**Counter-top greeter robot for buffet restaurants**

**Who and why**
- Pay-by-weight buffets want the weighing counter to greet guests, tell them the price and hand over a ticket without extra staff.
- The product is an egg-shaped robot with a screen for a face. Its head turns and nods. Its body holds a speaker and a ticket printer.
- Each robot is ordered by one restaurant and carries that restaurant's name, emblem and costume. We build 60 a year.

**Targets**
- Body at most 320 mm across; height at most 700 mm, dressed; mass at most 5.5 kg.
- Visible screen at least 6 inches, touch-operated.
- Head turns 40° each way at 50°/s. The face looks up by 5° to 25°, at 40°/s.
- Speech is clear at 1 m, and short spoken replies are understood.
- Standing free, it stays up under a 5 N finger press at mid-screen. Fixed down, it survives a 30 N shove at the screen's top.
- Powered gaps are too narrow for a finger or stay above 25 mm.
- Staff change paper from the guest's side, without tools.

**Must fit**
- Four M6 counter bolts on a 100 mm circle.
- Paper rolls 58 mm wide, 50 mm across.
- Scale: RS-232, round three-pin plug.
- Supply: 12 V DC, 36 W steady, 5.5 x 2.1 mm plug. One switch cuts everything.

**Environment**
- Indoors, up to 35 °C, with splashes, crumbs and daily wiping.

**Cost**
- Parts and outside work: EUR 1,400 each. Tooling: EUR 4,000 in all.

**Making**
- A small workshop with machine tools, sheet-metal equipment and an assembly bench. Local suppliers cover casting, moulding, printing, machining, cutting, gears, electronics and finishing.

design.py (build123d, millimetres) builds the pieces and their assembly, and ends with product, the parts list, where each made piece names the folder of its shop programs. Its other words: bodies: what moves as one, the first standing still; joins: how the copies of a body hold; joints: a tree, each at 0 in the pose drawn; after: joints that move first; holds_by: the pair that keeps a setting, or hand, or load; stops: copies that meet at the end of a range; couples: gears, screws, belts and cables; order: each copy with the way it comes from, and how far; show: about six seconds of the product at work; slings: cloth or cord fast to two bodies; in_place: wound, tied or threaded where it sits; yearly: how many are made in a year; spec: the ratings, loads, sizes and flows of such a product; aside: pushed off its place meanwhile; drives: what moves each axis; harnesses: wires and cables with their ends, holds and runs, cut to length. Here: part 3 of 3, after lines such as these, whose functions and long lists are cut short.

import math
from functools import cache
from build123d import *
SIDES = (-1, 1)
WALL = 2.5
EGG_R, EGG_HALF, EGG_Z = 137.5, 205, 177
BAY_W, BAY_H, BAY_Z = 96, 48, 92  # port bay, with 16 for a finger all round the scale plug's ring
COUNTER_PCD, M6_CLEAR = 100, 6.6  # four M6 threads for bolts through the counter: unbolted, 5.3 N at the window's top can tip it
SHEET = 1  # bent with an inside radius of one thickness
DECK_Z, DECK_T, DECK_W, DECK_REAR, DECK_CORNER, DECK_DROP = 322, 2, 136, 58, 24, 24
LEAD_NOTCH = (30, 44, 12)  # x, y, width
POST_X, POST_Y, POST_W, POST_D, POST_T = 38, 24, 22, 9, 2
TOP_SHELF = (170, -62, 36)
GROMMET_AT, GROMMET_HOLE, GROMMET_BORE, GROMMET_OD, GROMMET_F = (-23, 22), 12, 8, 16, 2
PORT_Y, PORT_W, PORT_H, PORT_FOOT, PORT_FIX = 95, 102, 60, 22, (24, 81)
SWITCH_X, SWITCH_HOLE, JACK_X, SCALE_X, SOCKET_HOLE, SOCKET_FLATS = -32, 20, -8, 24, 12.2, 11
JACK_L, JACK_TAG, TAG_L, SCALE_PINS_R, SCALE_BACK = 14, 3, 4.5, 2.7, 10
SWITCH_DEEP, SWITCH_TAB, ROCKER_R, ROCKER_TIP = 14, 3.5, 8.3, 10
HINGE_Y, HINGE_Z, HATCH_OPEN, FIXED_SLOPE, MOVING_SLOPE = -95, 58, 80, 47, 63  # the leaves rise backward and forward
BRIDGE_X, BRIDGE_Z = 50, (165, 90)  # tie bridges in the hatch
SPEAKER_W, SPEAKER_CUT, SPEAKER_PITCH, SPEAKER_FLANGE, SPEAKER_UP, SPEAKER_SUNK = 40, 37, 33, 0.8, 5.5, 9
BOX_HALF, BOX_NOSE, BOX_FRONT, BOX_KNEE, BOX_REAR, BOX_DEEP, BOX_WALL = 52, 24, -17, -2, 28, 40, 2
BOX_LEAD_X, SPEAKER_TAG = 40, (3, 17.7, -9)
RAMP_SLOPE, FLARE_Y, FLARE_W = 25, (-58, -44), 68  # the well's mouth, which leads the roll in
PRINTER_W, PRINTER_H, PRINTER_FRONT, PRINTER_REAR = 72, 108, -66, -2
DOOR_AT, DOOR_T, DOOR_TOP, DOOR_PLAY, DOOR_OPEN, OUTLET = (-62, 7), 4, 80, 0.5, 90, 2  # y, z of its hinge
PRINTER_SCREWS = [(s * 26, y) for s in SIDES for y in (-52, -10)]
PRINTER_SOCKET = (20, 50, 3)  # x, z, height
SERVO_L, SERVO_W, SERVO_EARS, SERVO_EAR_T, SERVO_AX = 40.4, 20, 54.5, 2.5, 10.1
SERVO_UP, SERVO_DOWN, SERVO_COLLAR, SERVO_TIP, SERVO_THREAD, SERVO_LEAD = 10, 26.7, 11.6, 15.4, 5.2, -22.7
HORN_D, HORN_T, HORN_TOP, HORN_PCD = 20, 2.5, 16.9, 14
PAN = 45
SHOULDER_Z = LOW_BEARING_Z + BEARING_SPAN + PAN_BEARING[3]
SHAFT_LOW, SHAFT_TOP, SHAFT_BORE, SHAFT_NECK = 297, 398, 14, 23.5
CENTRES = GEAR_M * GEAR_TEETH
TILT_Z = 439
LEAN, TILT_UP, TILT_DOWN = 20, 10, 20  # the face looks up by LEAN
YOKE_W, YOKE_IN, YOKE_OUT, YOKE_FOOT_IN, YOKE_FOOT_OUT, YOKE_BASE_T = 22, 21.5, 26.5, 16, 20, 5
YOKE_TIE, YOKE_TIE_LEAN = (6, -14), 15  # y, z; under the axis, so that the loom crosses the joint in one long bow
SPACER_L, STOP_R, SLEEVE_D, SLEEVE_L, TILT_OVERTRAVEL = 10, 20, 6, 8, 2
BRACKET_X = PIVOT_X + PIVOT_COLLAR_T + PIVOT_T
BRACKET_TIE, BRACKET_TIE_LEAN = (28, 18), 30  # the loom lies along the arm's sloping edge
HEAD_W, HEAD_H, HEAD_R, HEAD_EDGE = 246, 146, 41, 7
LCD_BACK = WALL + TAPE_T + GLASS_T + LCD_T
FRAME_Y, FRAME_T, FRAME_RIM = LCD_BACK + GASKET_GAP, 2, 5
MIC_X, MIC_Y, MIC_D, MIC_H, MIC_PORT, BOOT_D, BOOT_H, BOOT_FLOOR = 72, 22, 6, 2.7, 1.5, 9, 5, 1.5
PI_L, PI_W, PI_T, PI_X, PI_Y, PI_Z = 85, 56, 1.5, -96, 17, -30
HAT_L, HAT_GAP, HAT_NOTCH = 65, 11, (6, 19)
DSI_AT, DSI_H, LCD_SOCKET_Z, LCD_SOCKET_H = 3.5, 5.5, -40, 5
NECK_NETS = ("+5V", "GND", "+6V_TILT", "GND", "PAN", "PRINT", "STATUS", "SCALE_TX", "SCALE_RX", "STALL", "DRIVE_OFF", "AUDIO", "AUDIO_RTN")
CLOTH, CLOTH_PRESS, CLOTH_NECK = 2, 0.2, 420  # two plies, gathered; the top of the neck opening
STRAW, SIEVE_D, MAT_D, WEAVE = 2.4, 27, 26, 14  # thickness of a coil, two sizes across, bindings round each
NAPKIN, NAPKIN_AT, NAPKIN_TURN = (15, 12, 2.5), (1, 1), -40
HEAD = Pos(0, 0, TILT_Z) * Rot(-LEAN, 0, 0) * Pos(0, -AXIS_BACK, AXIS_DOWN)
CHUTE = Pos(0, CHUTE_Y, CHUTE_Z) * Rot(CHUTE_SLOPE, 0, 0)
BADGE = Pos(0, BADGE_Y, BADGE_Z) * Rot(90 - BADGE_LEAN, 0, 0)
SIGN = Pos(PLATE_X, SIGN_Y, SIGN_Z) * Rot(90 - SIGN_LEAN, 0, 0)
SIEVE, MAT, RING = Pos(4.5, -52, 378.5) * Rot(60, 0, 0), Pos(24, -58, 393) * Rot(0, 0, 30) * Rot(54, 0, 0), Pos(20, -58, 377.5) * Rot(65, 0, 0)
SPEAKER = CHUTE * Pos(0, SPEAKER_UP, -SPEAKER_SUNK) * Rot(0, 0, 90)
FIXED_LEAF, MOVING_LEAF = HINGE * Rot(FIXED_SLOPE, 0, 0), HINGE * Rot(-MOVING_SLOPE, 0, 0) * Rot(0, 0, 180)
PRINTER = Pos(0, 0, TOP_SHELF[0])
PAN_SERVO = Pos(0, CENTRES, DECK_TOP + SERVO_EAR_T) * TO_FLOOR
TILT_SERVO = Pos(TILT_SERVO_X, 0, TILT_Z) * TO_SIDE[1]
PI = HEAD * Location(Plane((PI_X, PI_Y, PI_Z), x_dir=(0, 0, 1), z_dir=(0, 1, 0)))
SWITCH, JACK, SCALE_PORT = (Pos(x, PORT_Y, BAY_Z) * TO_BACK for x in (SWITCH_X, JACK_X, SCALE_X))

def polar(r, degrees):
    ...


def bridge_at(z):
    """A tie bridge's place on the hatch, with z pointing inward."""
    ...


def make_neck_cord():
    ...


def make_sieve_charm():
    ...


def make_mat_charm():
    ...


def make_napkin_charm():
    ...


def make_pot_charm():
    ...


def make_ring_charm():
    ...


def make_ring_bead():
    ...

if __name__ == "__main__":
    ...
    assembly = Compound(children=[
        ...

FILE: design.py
        Location() * make_neck_cord(),  # Neck cord-1
        SIEVE * make_sieve_charm(),  # Sieve charm-1
        SIEVE * Pos(*NAPKIN_AT, STRAW / 2 - CLOTH_PRESS) * Rot(0, 0, NAPKIN_TURN) * make_napkin_charm(),  # Napkin charm-1
        MAT * make_mat_charm(),  # Mat charm-1
        MAT * Pos(0, 0, STRAW / 2) * make_pot_charm(),  # Pot charm-1
        RING * make_ring_charm(),  # Ring charm-1
        RING * make_ring_bead(),  # Ring bead-1
    ])


def copies(name, last, first=1):
    return [f"{name}-{k}" for k in range(first, last + 1)]


def spot(place, x, y, z):
    return [round(v, 2) for v in (place * Pos(x, y, z)).position]


def way(place, x, y, z):
    return [round(v, 4) for v in (place * Pos(x, y, z)).position - place.position]


def put(what, come=None, travel=20):
    step = {"put": [what] if isinstance(what, str) else what}
    return {**step, "from": come, "travel": travel} if come else step


def made(name, material, finish, **more):
    return {name: {"folder": name.lower().replace(" ", "_"), "material": material, "finish": finish, **more}}


def unit(name, material, finish, grams, **more):
    return {"bought": name, "material": material, "finish": finish, "grams": grams, **more}


def thread(d, pitch, z0, z1, x=0, y=0, male=False):
    return {"male": male, "d": d, "pitch": pitch, "from": [x, y, z0], "to": [x, y, z1]}


def header(board, ref, **more):
    return {"board": f"{board} board-1", "ref": ref, **more}


def end(copy, by, at, out, **more):
    return {"on": copy, "by": by, "at": at, "out": out, **more}


def tie(copy, at, along, **more):
    return {"tie": copy, "at": at, "along": along, **more}


def tape(copy, at, along):
    return {"by": "tape", "on": copy, "at": at, "along": along}


def servo_lead(signal):
    """The servo's own lead, cut to length and crimped into a keyed plug."""
    return [[net, f"drive.{pin}", f"servo.{pin}", f"AWG26 silicone {colour}", amps]
            for pin, (net, colour, amps) in enumerate([("GND", "brown", 0.8), (f"+6V_{signal}", "red", 0.8), (signal, "orange", 0.01)], 1)]


LEFT, RIGHT, FRONT, BACK, BELOW, ABOVE = [-1, 0, 0], [1, 0, 0], [0, -1, 0], [0, 1, 0], [0, 0, -1], [0, 0, 1]
FACE, NAPE, CROWN = way(HEAD, 0, -1, 0), way(HEAD, 0, 1, 0), way(HEAD, 0, 0, 1)
OVER_CHUTE, UNDER_CHUTE = way(CHUTE, 0, 0, 1), way(CHUTE, 0, 0, -1)
OVER_FIXED, OVER_MOVING = way(FIXED_LEAF, 0, 0, 1), way(MOVING_LEAF, 0, 0, 1)
GLOSS, NYLON = "#f3efe4 paint", "dark grey plastic"
SERVO = "hobby servo standard 60 g, digital, 180 deg, 2 N m"
ROCKER = "round rocker switch with key rib, hole 20, on-off, 6 A 250 V"
TORQUE_HINGE = "die-cast torque hinge 40 x 40, 0.5 N m, countersunk for ISO 10642 M4"
TICKET_PRINTER = "58 mm front-loading thermal printer with cutter, door latch and paper-end sensor, LVTTL serial, 12 V 2 A peak"
HOOD = "cotton hood with elastic hem, ties and drawstring"
MF128 = "flanged ball bearing MF128ZZ 8 x 12 x 3.5"
NECKLACE = "cord necklace with charms"
NECKLACE_PARTS = ["Neck cord-1", "Sieve charm-1", "Napkin charm-1", "Mat charm-1", "Pot charm-1", "Ring charm-1", "Ring bead-1"]

NECK_WIRES = [(22, "red", 1.5), (22, "black", 1.5), (22, "orange", 0.8), (22, "black", 0.8),
              *[(28, colour, 0.01) for colour in ("yellow", "green", "brown", "blue", "violet", "red", "orange", "white", "grey")]]
POST_BACK = POST_Y + POST_W / 2

# Rails: 12 V, 3 A steady and 5 A peak from a 5 A mains adapter, through jack, rocker switch and a 4 A fuse; the switch cuts everything, the drives too.
#   12 V, 2 A peak, behind a 2.5 A fuse: printer (Body harness).  5.1 V, 3 A from U1: computer, display and codec (Neck harness), amplifier, RS-232.
#   6 V, 3 A from U2: both servos, 1.5 A each at the peak of a move, each behind a 1.1 A resettable fuse.
#   More than 1.2 A for some tenths of a second pulls STALL low: the computer backs off, or cuts the rail by DRIVE_OFF.
# Printer: PRINT carries the ticket; STATUS brings back paper end, jam and XON/XOFF.
# Pan servo: the computer's PWM0, by the Neck and Body harnesses.  Tilt servo: PWM1, by its own lead.  Each has its driver and potentiometer inside.
HARNESSES = [
    {"name": "Switch link", "after": "Panel nut-2",
     "ends": {"jack": end("Power jack-1", "solder", spot(JACK, 0, -JACK_TAG, -JACK_L - TAG_L), FRONT),
              "switch": end("Switch body-1", "spade 4.8", spot(SWITCH, 0, -SWITCH_TAB, -SWITCH_DEEP - 2), FRONT)},
     "runs": [["jack", 55, [JACK_X - 3, 58, BAY_Z + 7], [SWITCH_X + 9, 54, BAY_Z + 8], "switch"]],
     "wires": [["INLET", "jack.1", "switch.1", "AWG20 red", 3]]},
    {"name": "Supply", "after": "Panel nut-2",
     "ends": {"board": header("Power", "J1", after="Shelf screw-10"),
              "jack": end("Power jack-1", "solder", spot(JACK, 0, JACK_TAG, -JACK_L - TAG_L), FRONT),
              "switch": end("Switch body-1", "spade 4.8", spot(SWITCH, 0, SWITCH_TAB, -SWITCH_DEEP - 2), FRONT)},
     "runs": [["board", 65, [-26, 42, 106], [-36, 52, 98], "switch"], ["board", 75, [-10, 42, 108], [0, 52, 98], "jack"]],
     "wires": [["VIN", "board.1", "switch.1", "AWG20 red", 3], ["GND", "board.2", "jack.1", "AWG20 black", 3]]},
    {"name": "Scale", "after": "Panel nut-2",
     "ends": {"board": header("Power", "J6", after="Shelf screw-10"),
              "socket": end("Scale socket-1", "solder", spot(SCALE_PORT, 0, 0, -SHEET - SCALE_BACK), FRONT,
                            pins={str(k + 1): spot(SCALE_PORT, *polar(SCALE_PINS_R, 90 + 120 * k), -SHEET - SCALE_BACK) for k in range(3)})},
     "runs": [{"via": ["board", 60, [21, 60, 102], "socket"], "cover": "twisted"}],
     "wires": [[net, f"board.{pin}", f"socket.{pin}", f"AWG26 {colour}", 0.01] for pin, (net, colour) in enumerate([("RS_TX", "blue"), ("RS_RX", "violet"), ("GND", "black")], 1)]},
    {"name": "Body", "after": "Post screw-4",
     "ends": {"drive": header("Power", "J4"), "board": header("Power", "J3"),
              "servo": end("Servo case-1", "lead", spot(PAN_SERVO, SERVO_AX, 0, SERVO_LEAD), RIGHT, row=BACK),
              "printer": end("Printer-1", "JST XH 4", [PRINTER_SOCKET[0], PRINTER_REAR + PRINTER_SOCKET[2], TOP_SHELF[0] + PRINTER_SOCKET[1]], BACK, row=RIGHT)},
     "holds": {name: tie("Post-4", [POST_X + POST_D / 2, POST_BACK + 2.5, z], BELOW) for name, z in (("top", 285), ("middle", 185), ("low", 135))},
     "runs": [["servo", 90, [LEAD_NOTCH[0] - 3, CENTRES + 2, 345], [*LEAD_NOTCH[:2], DECK_Z], "top", 102, "middle", 52, "low", 68, [36, 39, 112], [30, 28, 98], "drive"],
              ["printer", 85, [24, 26, 222], [34, 44, 214], "middle"], ["low", 65, "board"]],
     "wires": [*servo_lead("PAN"), ["+12V_PRINT", "board.1", "printer.1", "AWG22 yellow", 1.2], ["GND", "board.2", "printer.2", "AWG22 black", 1.2],
               ["PRINT", "board.3", "printer.3", "AWG26 green", 0.01], ["STATUS", "board.4", "printer.4", "AWG26 white", 0.01]]},
    {"name": "Neck", "after": "Stop screw-2",
     "ends": {"power": header("Power", "J2", fitted_in_place=True), "head": header("Head", "J2", after="Bracket screw-4"),
              "drive": header("Head", "J3", after="Bracket screw-4"),
              "servo": end("Servo case-2", "lead", spot(TILT_SERVO, SERVO_AX, 0, SERVO_LEAD), BELOW, row=BACK)},
     "holds": {**{name: tie("Post-2", [3 - POST_X, POST_Y, z], ABOVE) for name, z in (("low", 120), ("high", 215))},
               "yoke": tie("Yoke-1", [-YOKE_IN, YOKE_W / 2 + 3.2, TILT_Z + YOKE_TIE[1]], way(Rot(0, -YOKE_TIE_LEAN, 0), *ABOVE)),
               "bracket": tie("Head bracket-1", spot(HEAD, 3.6 - BRACKET_X, BRACKET_TIE[0] + 3, BRACKET_TIE[1] + 2), way(HEAD * Rot(BRACKET_TIE_LEAN, 0, 0), *ABOVE))},
     "runs": [["power", 44, "low", 105, [*GROMMET_AT, TOP_SHELF[0]], "high"],
              {"via": ["high", 247, [0, 0, SHAFT_LOW - 10], [0, 0, SHAFT_LOW], [0, 0, SHAFT_TOP - 3], [-11, 9, 410], "yoke"], "cover": "braid"},
              ["servo", 40, [-15, 7, 413], "yoke"],
              {"via": ["yoke", 104, "bracket", 125, spot(HEAD, -34, 44, 44), spot(HEAD, -48, 64, 10), "head"], "cover": "braid"},
              ["bracket", 85, spot(HEAD, -36, 36, 40), spot(HEAD, -52, 54, 26), "drive"]],
     "wires": [*servo_lead("TILT"), *[[net, f"power.{pin}", f"head.{pin}", f"AWG{size} silicone {colour}", amps]
                                      for pin, (net, (size, colour, amps)) in enumerate(zip(NECK_NETS, NECK_WIRES), 1)]]},
    {"name": "Display", "after": "Computer standoff-4",
     "ends": {"display": end("Display-1", "FFC 15", spot(HEAD, PI_X + PI_W / 2, LCD_BACK + LCD_SOCKET_H, LCD_SOCKET_Z), NAPE, row=RIGHT),
              "computer": end("Computer-1", "FFC 15", spot(PI, DSI_AT, PI_W / 2, PI_T + DSI_H), NAPE, row=RIGHT)},
     "runs": [["display", 50, spot(HEAD, PI_X + PI_W / 2, 36, -35), "computer"]],
     "cables": [{"kind": "FFC 15-way 1.0 pitch", "d": 0.3, "from": "display", "to": "computer", "amps": 0.45}]},

    {"name": "Microphones", "after": "Head board screw-4",
     "ends": {"board": header("Head", "J4"),
              **{name: end(f"Microphone-{k}", "solder", spot(HEAD, s * MIC_X, MIC_Y, WALL - HEAD_H / 2 + BOOT_FLOOR + MIC_H), CROWN, row=RIGHT, pitch=2)
                 for k, s, name in zip((1, 2), SIDES, ("left", "right"))}},
     "holds": {"left low": tape("Head front-1", spot(HEAD, -106, WALL + 1, -20), CROWN), "left high": tape("Head front-1", spot(HEAD, -106, WALL + 1, 10), CROWN),
               "right low": tape("Display frame-1", spot(HEAD, MIC_X, FRAME_Y + FRAME_T + 1, -25), CROWN),
               "right high": tape("Display frame-1", spot(HEAD, 20, FRAME_Y + FRAME_T + 1, 40), LEFT)},
     "runs": [{"via": ["left", 70, spot(HEAD, -88, 20, -48), "left low", 31, "left high", 85, spot(HEAD, -104, 30, 28), spot(HEAD, -88, 50, 30), "board"], "cover": "twisted"},
              {"via": ["right", 45, "right low", 110, spot(HEAD, 62, 18, 30), "right high", 130, spot(HEAD, -28, 22, 44), spot(HEAD, -42, 42, 46), spot(HEAD, -66, 52, 38), "board"],
               "cover": "twisted"}],
     "wires": [["MIC_L", "board.1", "left.1", "AWG28 white", 0.001], ["GND", "board.2", "left.2", "AWG28 black", 0.001],
               ["MIC_R", "board.3", "right.1", "AWG28 red", 0.001], ["GND", "board.4", "right.2", "AWG28 black", 0.001]]},
    {"name": "Speaker", "after": "Speaker box-1",
     "ends": {"speaker": end("Speaker-1", "solder", spot(SPEAKER, 0, -SPEAKER_TAG[1], SPEAKER_TAG[2]), RIGHT, row=way(SPEAKER, 1, 0, 0), pitch=2 * SPEAKER_TAG[0]),
              "board": header("Power", "J5", after="Hinge screw-4")},
     "holds": {"seal": {"by": "glue", "on": "Speaker box-1", "at": spot(CHUTE, BOX_LEAD_X, SPEAKER_UP, BOX_WALL / 2 - BOX_DEEP), "along": UNDER_CHUTE},
               **{name: tie("Hatch-1", spot(bridge_at(z), 0, 0, 6), way(bridge_at(z), 0, 1, 0), after="Box screw-4") for name, z in zip(("high", "low"), BRIDGE_Z)},
               "post": tie("Post-3", [POST_X + POST_D / 2, -POST_BACK - 1.5, 100], ABOVE, after="Hinge screw-4")},
     "runs": [{"via": ["speaker", 55, "seal", 55, "high", 78, "low", 115, [49, -68, 60], "post", 100, [42, -38, 120], [33, -31, 128], [30, -16, 112], "board"], "cover": "twisted"}],
     "wires": [["SPK+", "board.1", "speaker.1", "AWG26 silicone red", 0.7], ["SPK-", "board.2", "speaker.2", "AWG26 silicone black", 0.7]]},
]

product = {
    "name": "Egg-shaped restaurant greeter robot",
    "yearly": 60,
    "pieces": {
        **made("Body front", "PA12", GLOSS), **made("Body rear", "PA12", GLOSS), **made("Hatch", "PA12", GLOSS), **made("Base tray", "PA12", GLOSS),
        **made("Head front", "PA12", GLOSS), **made("Head rear", "PA12", GLOSS), **made("Collar front", "PA12", GLOSS), **made("Collar rear", "PA12", GLOSS),
        **made("Hinge bracket", "PA12", NYLON), **made("Speaker box", "PA12", NYLON), **made("Display frame", "aluminium 5052-H32", "aluminium"),
        **made("Name plate", "PA12", "#e2dce4 paint"), **made("Sign", "card", "#8c1c22 paper"), **made("Sign pad", "foam", "white foam"),
        **made("Bow tie", "foam", "black foam"),
        **made("Base disc", "mild steel S235", "zinc steel"), **made("Post", "steel DC01", "zinc steel"), **made("Neck deck", "aluminium 5052-H32", "aluminium"),
        **made("Board shelf", "steel DC01", "zinc steel"), **made("Printer shelf", "steel DC01", "zinc steel"), **made("Port plate", "steel DC01", "zinc steel"),
        **made("Head bracket", "aluminium 5052-H32", "aluminium"), **made("Pan housing", "aluminium 6061-T6", "aluminium"),
        **made("Pan shaft", "aluminium 6061-T6", "aluminium"), **made("Yoke", "aluminium 6061-T6", "aluminium"), **made("Tilt pivot", "aluminium 7075-T6", "aluminium"),
        **made("Idle pivot", "aluminium 7075-T6", "aluminium"), **made("Bearing spacer", "aluminium 6061-T6", "aluminium"),
        **made("Shaft gear", "acetal (POM)", "white plastic"), **made("Servo gear", "acetal (POM)", "white plastic"),
        **made("Foot ring", "rubber", "black rubber"), **made("Speaker gasket", "foam", "black foam"), **made("Speaker mesh", "fabric", "black fabric"),
        **made("Glass tape", "foam", "black foam"), **made("Display pad", "foam", "black foam"),
        **made("Power board", "FR4", "green plastic"), **made("Head board", "FR4", "green plastic"),
        "Servo case": unit(SERVO, "pa6, glass-filled", "black plastic", 58.8),
        "Servo output": unit(SERVO, "brass", "brass", 1.2, threads=[thread(3, 0.5, SERVO_TIP, SERVO_TIP - SERVO_THREAD)]),
        "Servo horn": unit("round aluminium servo horn, 25 teeth, 4 x M3", "aluminium", "aluminium", 2.2,
                           threads=[thread(3, 0.5, HORN_TOP, HORN_TOP - HORN_T, *polar(HORN_PCD / 2, 90 * k)) for k in range(4)]),
        "Pan bearing outer": {"bought": "BEARING 6804"}, "Pan bearing inner": {"bought": "BEARING 6804"},
        "Tilt bearing outer": unit(MF128, "bearing steel", "bright steel", 0.8), "Tilt bearing inner": unit(MF128, "bearing steel", "bright steel", 0.4),
        "Wave washer": unit("wave spring washer for a 32 mm bearing seat, 31.6 x 26.4 x 0.4, free height 3, 50 N", "spring steel", "bright steel", 0.7, flexible=True),
        "Circlip": unit("shaft circlip DIN 471 20 x 1.2, groove 19 x 1.3", "spring steel", "blackened spring steel", 1.3),
        "Display": unit("7 inch LCD module 800 x 480, DSI ribbon, capacitive touch, 3.3 V 1.5 W", "glass", "zinc steel", 130),
        "Cover glass": unit("strengthened cover glass 165 x 100 x 1", "glass", "#2c3260 plastic", 41),
        "Computer": unit("Raspberry Pi 4 Model B single-board computer, 5 V 4 W", "FR4", "green plastic", 46),
        "Heat sink": unit("self-adhesive heat sink 28 x 28 x 6", "aluminium", "aluminium", 5.6),
        "Thermal pad": unit("self-adhesive silicone thermal gap pad 30 x 30 x 5", "silicone", "grey rubber", 12),
        "Microphone": unit("6 mm electret microphone with solder pads, 2 V", "aluminium", "aluminium", 0.2),
        "Microphone boot": unit("rubber boot for a 6 mm microphone capsule", "silicone", "black rubber", 0.2),
        "Speaker": unit("square-frame 40 mm speaker, 4 ohm, 3 W", "zinc steel", "blackened steel", 44),
        "Printer": unit(TICKET_PRINTER, "ABS", "black plastic", 235, threads=[thread(3, 0.5, 0, 6, x, y) for x, y in PRINTER_SCREWS]),
        "Paper door": unit(TICKET_PRINTER, "ABS", "black plastic", 25),
        "Fixed leaf": unit(TORQUE_HINGE, "zinc die-cast", "black paint", 38.5), "Moving leaf": unit(TORQUE_HINGE, "zinc die-cast", "black paint", 26.6),
        "Paper roll": unit("thermal paper roll 58 x 50", "paper", "white paper", 85, prop=True),
        "Switch body": unit(ROCKER, "pa6", "black plastic", 4.1), "Switch rocker": unit(ROCKER, "pc", "red plastic", 1.6),
        "Power jack": unit("DC barrel socket, panel 5.5 x 2.1, M12, 24 V 5 A", "pa6, glass-filled", "black plastic", 2.6, threads=[thread(12, 1, -JACK_L, 0, male=True)]),
        "Scale socket": unit("GX12 aviation panel socket with two flats, 3 pins, 125 V, 5 A", "zinc", "nickel", 6, threads=[thread(12, 1, 0, 9.5, male=True)]),
        "Panel nut": unit("panel nut M12 x 1, 14 across flats", "brass", "nickel", 1, threads=[thread(12, 1, 0, 2)]),
        "Grommet": unit("rubber grommet for a 12 mm hole, 12 x 8, 1 mm panel", "rubber", "black rubber", 0.9, flexible=True),
        "Servo standoff": unit("hexagon standoff M4 x 10, tapped through, 7 across flats, brass", "brass", "brass", 2.8,
                               threads=[thread(4, 0.7, 0, SPACER_L)]),
        "Computer standoff": unit("male-female hexagon standoff M2.5 x 11 + 6, 5 across flats, brass", "brass", "brass", 1.8,
                                  threads=[thread(2.5, 0.45, HAT_GAP, HAT_GAP - 6), thread(2.5, 0.45, 0, -6, male=True)]),
        "Stop sleeve": unit("aluminium round spacer M3 x 8, plain, outside 6", "aluminium", "aluminium", 0.44),
        "Gear key": unit("round-ended parallel key 3 x 3 x 16, DIN 6885", "steel C45", "bright steel", 1.08),
        "Bonnet": unit(HOOD, "fabric", "#dfe0ea fabric", 32), "Neck cord": unit(NECKLACE, "cord", "black fabric", 2),
        "Sieve charm": unit(NECKLACE, "bamboo", "#a08460 fabric", 0.8), "Napkin charm": unit(NECKLACE, "fabric", "#cfdcf4 fabric", 0.2),
        "Mat charm": unit(NECKLACE, "bamboo", "#a08460 fabric", 0.7), "Pot charm": unit(NECKLACE, "copper", "copper", 2.8),
        "Ring charm": unit(NECKLACE, "brass", "#3c2c22 paint", 0.6), "Ring bead": unit(NECKLACE, "acrylic", "#c4b83c plastic", 0.03),
        "Magnet": {"bought": "MAGNET 3x2"}, "Insert": {"bought": "INSERT M4x6"}, "Stop pin": {"bought": "ISO2338 5x12"},
        "Clinch nut": {"bought": "CLINCH M4"}, "Board standoff": {"bought": "STANDOFF M3x8"},
        "Bracket standoff": {"bought": "STANDOFF M3x6"}, "Frame standoff": {"bought": "STANDOFF M2.5x6"}, "Lock nut": {"bought": "ISO10511 M4"},
        "Hinge screw": {"bought": "ISO10642 M4x10"}, "Foot screw": {"bought": "ISO7380 M4x16"}, "Head board screw": {"bought": "ISO7045 M2.5x6"},
        "Shelf screw": {"bought": "ISO7380 M4x6"},
        **{f"{use} screw": {"bought": "ISO7380 M4x8"} for use in ("Post", "Housing", "Servo", "Cheek")},
        **{f"{use} screw": {"bought": "ISO7380 M4x10"} for use in ("Tray", "Deck")},
        **{f"{use} screw": {"bought": "ISO7380 M3x6"} for use in ("Power board", "Printer", "Horn", "Pivot", "Bracket")},
        "Yoke screw": {"bought": "ISO7380 M3x10"}, **{f"{use} screw": {"bought": "ISO7380 M3x12"} for use in ("Gear", "Stop")},
        **{f"{use} screw": {"bought": "TAPPING 2.9x9.5"} for use in ("Hinge bracket", "Speaker", "Box", "Front shell", "Rear shell", "Collar", "Frame", "Head")},
    },
    "bodies": {
        "body": ["Base tray-1"],
        "neck": ["Pan shaft-1", *copies("Pan bearing inner", 2), "Bearing spacer-1", *copies("Circlip", 2), "Stop pin-1", "Shaft gear-1", "Gear key-1", "Yoke-1",
                 *copies("Yoke screw", 4), *copies("Tilt bearing outer", 2), "Servo case-2", *copies("Servo standoff", 4), *copies("Servo screw", 4),
                 *copies("Cheek screw", 4), *copies("Stop sleeve", 2), *copies("Stop screw", 2), "Collar front-1", "Collar rear-1", *copies("Collar screw", 2),
                 *NECKLACE_PARTS],
        "pan drive": ["Servo output-1", "Servo horn-1", "Horn screw-1", "Servo gear-1", *copies("Gear screw", 4)],
        "head": ["Head bracket-1", "Idle pivot-1", "Tilt pivot-1", *copies("Tilt bearing inner", 2), "Servo output-2", *copies("Pivot screw", 6),
                 "Head front-1", "Glass tape-1", "Cover glass-1", "Display-1", "Display pad-1", "Display frame-1", "Computer-1", "Heat sink-1", "Head board-1",
                 "Thermal pad-1", *copies("Microphone boot", 2), *copies("Microphone", 2), "Head rear-1", "Bow tie-1", "Bonnet-1",
                 *[copy for name in ("Frame screw", "Bracket standoff", "Bracket screw", "Frame standoff", "Computer standoff", "Head board screw", "Head screw")
                   for copy in copies(name, 4)]],
        "hatch": ["Hatch-1", "Moving leaf-1", *copies("Insert", 4, 3), *copies("Hinge screw", 4, 3), *copies("Magnet", 2),
                  "Speaker box-1", "Speaker mesh-1", "Speaker gasket-1", "Speaker-1", *copies("Speaker screw", 4), *copies("Box screw", 4)],
        "paper door": ["Paper door-1"],
        "rocker": ["Switch rocker-1"],
    },
    "joins": [
        ["Foot ring-1", "Base tray-1", "glue"],
        *[[nut, sheet, "press"] for nut, sheet in zip(
            copies("Clinch nut", 18), copies("Post", 4) + 4 * ["Board shelf-1"] + 4 * ["Printer shelf-1"] + 2 * ["Port plate-1"] + copies("Post", 4))],
        *[[copy, "Board shelf-1", "press"] for copy in copies("Board standoff", 4)],
        ["Switch body-1", "Port plate-1", "snap"], ["Grommet-1", "Printer shelf-1", "snap"], ["Paper roll-1", "Printer-1", "rests"],
        *[[copy, host, "press"] for copy, host in zip(copies("Insert", 4), 2 * ["Hinge bracket-1"] + 2 * ["Hatch-1"])],
        *[[copy, host, "glue"] for copy, host in zip(copies("Magnet", 4), 2 * ["Hatch-1"] + 2 * ["Body front-1"])],
        ["Speaker mesh-1", "Hatch-1", "glue"], ["Speaker gasket-1", "Speaker mesh-1", "glue"],
        ["Pan bearing outer-2", "Pan housing-1", "press"], *[[copy, "Pan shaft-1", "snap"] for copy in copies("Circlip", 2)],
        *[[copy, "Pan shaft-1", "press"] for copy in ("Pan bearing inner-2", "Stop pin-1", "Gear key-1")],
        *[[copy, "Yoke-1", "press"] for copy in copies("Tilt bearing outer", 2)],
        *[[half, "Pan shaft-1", "clamp"] for half in ("Collar front-1", "Collar rear-1")],
        ["Glass tape-1", "Head front-1", "glue"], ["Cover glass-1", "Glass tape-1", "glue"], ["Display pad-1", "Display-1", "glue"],
        ["Heat sink-1", "Computer-1", "glue"], ["Thermal pad-1", "Display frame-1", "glue"],
        *[[copy, "Display frame-1", "press"] for copy in copies("Bracket standoff", 4) + copies("Frame standoff", 4)],
        *[[f"Microphone-{k}", f"Microphone boot-{k}", "press"] for k in (1, 2)],
        *[[copy, "Head front-1", "press"] for copy in copies("Microphone boot", 2)],
        ["Name plate-1", "Body front-1", "glue"], ["Sign pad-1", "Body front-1", "glue"], ["Sign-1", "Sign pad-1", "glue"],
        ["Bow tie-1", "Head front-1", "glue"],
        ["Bonnet-1", "Head front-1", "tie"],  # its elastic hem grips both shells
        ["Bonnet-1", "Collar front-1", "tie"],  # its neck opening is drawn tight round both halves
        ["Neck cord-1", "Collar front-1", "tie"],
    ],
    "joints": [
        {"name": "pan", "type": "hinge", "on": "body", "moves": "neck", "at": [0, 0, SHOULDER_Z], "axis": ABOVE, "range": [-PAN, PAN]},
        {"name": "pan servo", "type": "hinge", "on": "body", "moves": "pan drive", "at": spot(PAN_SERVO, 0, 0, SERVO_COLLAR), "axis": ABOVE},
        {"name": "tilt", "type": "hinge", "on": "neck", "moves": "head", "at": [0, 0, TILT_Z], "axis": RIGHT, "range": [-TILT_UP, TILT_DOWN]},
        {"name": "hatch", "type": "hinge", "on": "body", "moves": "hatch", "at": [0, HINGE_Y, HINGE_Z], "axis": RIGHT, "range": [0, HATCH_OPEN],
         "holds_by": ["Fixed leaf-1", "Moving leaf-1"]},
        {"name": "paper door", "type": "hinge", "on": "body", "moves": "paper door", "at": spot(PRINTER, 0, *DOOR_AT), "axis": RIGHT, "range": [0, DOOR_OPEN],
         "after": {"hatch": HATCH_OPEN}, "holds_by": ["Printer-1", "Paper door-1"]},
        {"name": "power switch", "type": "hinge", "on": "body", "moves": "rocker", "at": [SWITCH_X, PORT_Y, BAY_Z], "axis": LEFT, "range": [0, 2 * ROCKER_TIP],
         "holds_by": ["Switch body-1", "Switch rocker-1"]},
    ],
    "stops": [{"joint": "hatch", "at": 0, "between": ["Hatch-1", "Body front-1"]}, {"joint": "hatch", "at": HATCH_OPEN, "between": ["Hatch-1", "Hinge bracket-1"]},
              *[{"joint": "paper door", "at": at, "between": ["Paper door-1", "Printer-1"]} for at in (0, DOOR_OPEN)]],
    "slings": [["Bonnet-1", "neck", "head"]],
    "couples": [{"follows": "pan servo", "drive": "pan", "ratio": -1, "between": ["Servo gear-1", "Shaft gear-1"]}],
    "drives": [  # the servo stalls at 2 N m on 6.8 V and 1.75 on 6 V, and is rated at a third; the spur pair loses a tenth
        {"joint": "pan", "by": ["Servo case-1", "Servo output-1"], "rated": 0.52, "peak": 1.58, "speed": 60, "brake": False},
        {"joint": "tilt", "by": ["Servo case-2", "Servo output-2"], "rated": 0.58, "peak": 1.75, "speed": 45, "brake": False},
    ],
    "harnesses": HARNESSES,
    "order": [
        put("Base tray-1"), put("Base disc-1", ABOVE, 40), put(copies("Tray screw", 4), BELOW), put("Foot ring-1", BELOW),
        *[step for k, foot_nut in enumerate(copies("Clinch nut", 18, 15), 1) for step in (
            {"group": f"post {k}", "steps": [put(f"Post-{k}"), put(f"Clinch nut-{k}", BELOW, 10), put(foot_nut, ABOVE, 10)]},
            put(f"@post {k}", ABOVE, 30), put(f"Foot screw-{k}", BELOW, 30))],
        {"group": "ports", "steps": [
            put("Port plate-1"), put(copies("Clinch nut", 14, 13), ABOVE), put(["Switch body-1", "Switch rocker-1"], BACK, 30), put("Power jack-1", BACK, 30),
            put("Panel nut-1", FRONT, 30), put("Scale socket-1", FRONT, 30), put("Panel nut-2", BACK)]},
        {"group": "hinge", "steps": [
            put("Hinge bracket-1"), put(copies("Insert", 2), OVER_FIXED), put(["Fixed leaf-1", "Moving leaf-1"], OVER_FIXED), put(copies("Hinge screw", 2), OVER_FIXED, 30)]},
        {"group": "board shelf", "steps": [
            put("Board shelf-1"), put(copies("Clinch nut", 6, 5), RIGHT, 10), put(copies("Clinch nut", 8, 7), LEFT, 10), put(copies("Board standoff", 4), BELOW),
            put("@hinge", ABOVE), put(copies("Hinge bracket screw", 4), BELOW), put("Power board-1", ABOVE, 12), put(copies("Power board screw", 4), ABOVE),
            put("@ports", BACK, 40), put(copies("Shelf screw", 10, 9), BELOW)]},
        put("@board shelf", ABOVE, 290), put(copies("Shelf screw", 2), LEFT), put(copies("Shelf screw", 4, 3), RIGHT),
        {"group": "printer shelf", "steps": [
            put("Printer shelf-1"), put(copies("Clinch nut", 10, 9), RIGHT, 10), put(copies("Clinch nut", 12, 11), LEFT, 10), put("Grommet-1", ABOVE),
            put(["Printer-1", "Paper door-1"], ABOVE), put(copies("Printer screw", 4), BELOW),
            {**put("Paper roll-1", way(Rot(-RAMP_SLOPE, 0, 0), *FRONT), 80), "aside": {"Paper door-1": [0, -DOOR_TOP, -DOOR_TOP]}}]},  # through the open door
        put("@printer shelf", ABOVE, 180), put(copies("Shelf screw", 6, 5), LEFT), put(copies("Shelf screw", 8, 7), RIGHT),
        {"group": "shaft", "steps": [put("Pan shaft-1"), put("Stop pin-1", LEFT)]},
        {"group": "spindle", "steps": [
            put("Pan housing-1"), put(["Pan bearing outer-2", "Pan bearing inner-2"], ABOVE), put("@shaft", ABOVE, 75), put("Bearing spacer-1", BELOW, 60),
            put("Wave washer-1", BELOW, 45), put(["Pan bearing outer-1", "Pan bearing inner-1"], BELOW, 40), put("Circlip-1", BELOW, 35)]},
        {"group": "servo gear", "steps": [put("Servo horn-1"), put("Servo gear-1", BELOW), put(copies("Gear screw", 4), BELOW)]},
        {"group": "deck", "steps": [
            put("Neck deck-1"), put("@spindle", ABOVE, 30), put(copies("Housing screw", 4), BELOW),
            put("Gear key-1", LEFT), put("Shaft gear-1", BELOW, 30), put("Circlip-2", BELOW),
            put(["Servo case-1", "Servo output-1"], ABOVE, 30), put(copies("Deck screw", 4), BELOW), put(copies("Lock nut", 4), ABOVE),
            put("@servo gear", BELOW), put("Horn screw-1", BELOW)]},
        put("@deck", ABOVE, 40), put(copies("Post screw", 4), ABOVE),
        {"group": "yoke", "steps": [  # the bearings are pressed in on the bench, with an anvil in the empty fork; the pivots slide in
            put("Yoke-1"), put(["Tilt bearing outer-1", "Tilt bearing inner-1"], LEFT), put(["Tilt bearing outer-2", "Tilt bearing inner-2"], RIGHT),
            put("Idle pivot-1", LEFT), put("Tilt pivot-1", RIGHT)]},
        put("@yoke", ABOVE), put(copies("Yoke screw", 4), ABOVE),
        {"group": "tilt servo", "steps": [put(["Servo case-2", "Servo output-2"]), put(copies("Servo standoff", 4), RIGHT), put(copies("Servo screw", 4), LEFT)]},
        {"put": ["@tilt servo"], "path": [[-3.5, 0, 0], [0, 0, 70]]}, put(copies("Cheek screw", 4), RIGHT),  # the spline centres it before they are tightened
        put("Head bracket-1", CROWN, 60), put(copies("Pivot screw", 3), LEFT), put(copies("Pivot screw", 6, 4), RIGHT),
        *[put(f"Stop {part}-{k}", side) for k, side in ((1, LEFT), (2, RIGHT)) for part in ("sleeve", "screw")],
        put("Collar front-1", FRONT, 50), put("Collar rear-1", BACK, 50), put(copies("Collar screw", 2), BACK, 30),
        {"group": "display frame", "steps": [put("Display frame-1"), put(copies("Bracket standoff", 4) + copies("Frame standoff", 4), FACE)]},
        {"group": "face", "steps": [
            put("Head front-1"), *[put(copy, NAPE, 45) for copy in ("Glass tape-1", "Cover glass-1", "Display-1", "Display pad-1", "@display frame")],
            put(copies("Frame screw", 4), NAPE), put(copies("Microphone boot", 2), CROWN, 10), put(copies("Microphone", 2), CROWN, 10),
            put("Thermal pad-1", NAPE), put("Computer-1", NAPE, 30), put("Heat sink-1", NAPE), put(copies("Computer standoff", 4), NAPE), put("Head board-1", NAPE),
            put(copies("Head board screw", 4), NAPE)]},
        put("@face", FACE, 60), put(copies("Bracket screw", 4), NAPE),
        {"group": "front shell", "steps": [put("Body front-1"), put(copies("Magnet", 4, 3), FRONT)]},
        put("@front shell", FRONT, 150), put(copies("Front shell screw", 4), BACK),
        {"group": "speaker", "steps": [put("Speaker box-1"), put("Speaker-1", OVER_CHUTE, 30), put(copies("Speaker screw", 4), OVER_CHUTE)]},
        {"group": "hatch", "steps": [
            put("Hatch-1"), put(copies("Insert", 4, 3), OVER_MOVING), put(copies("Magnet", 2), BACK), put("Speaker mesh-1", UNDER_CHUTE),
            put("Speaker gasket-1", UNDER_CHUTE), put("@speaker", UNDER_CHUTE, 30), put(copies("Box screw", 4), UNDER_CHUTE)]},
        put("@hatch", FRONT, 80), put(copies("Hinge screw", 4, 3), OVER_MOVING, 30),
        put("Body rear-1", BACK, 120), put(copies("Rear shell screw", 6), BACK, 70),
        put("Head rear-1", NAPE, 60), put(copies("Head screw", 4), NAPE, 60),
        put("Name plate-1", way(BADGE, 0, 0, 1)), *[put(copy, way(SIGN, 0, 0, 1)) for copy in ("Sign pad-1", "Sign-1")], put("Bow tie-1", FACE),
        {"put": ["Bonnet-1"], "in_place": "tied"}, {"put": NECKLACE_PARTS, "in_place": "tied"},
    ],
    "show": [
        {"move": {"pan": -35, "tilt": -6}, "seconds": 1}, {"move": {"tilt": 18}, "seconds": 0.8}, {"move": {"tilt": -8}, "seconds": 0.8},
        {"move": {"pan": 42, "tilt": 20}, "seconds": 1.8}, {"move": {"tilt": 5}, "seconds": 0.6}, {"move": {"pan": 0, "tilt": 0}, "seconds": 1},
    ],
    "spec": {"grams": 4200, "volts": 12, "watts": 36, "size": [2 * EGG_R, 2 * EGG_R, None],
             "mates": [["Base disc-1", f"PCD {COUNTER_PCD}"], ["Base disc-1", "M6"]]},
}
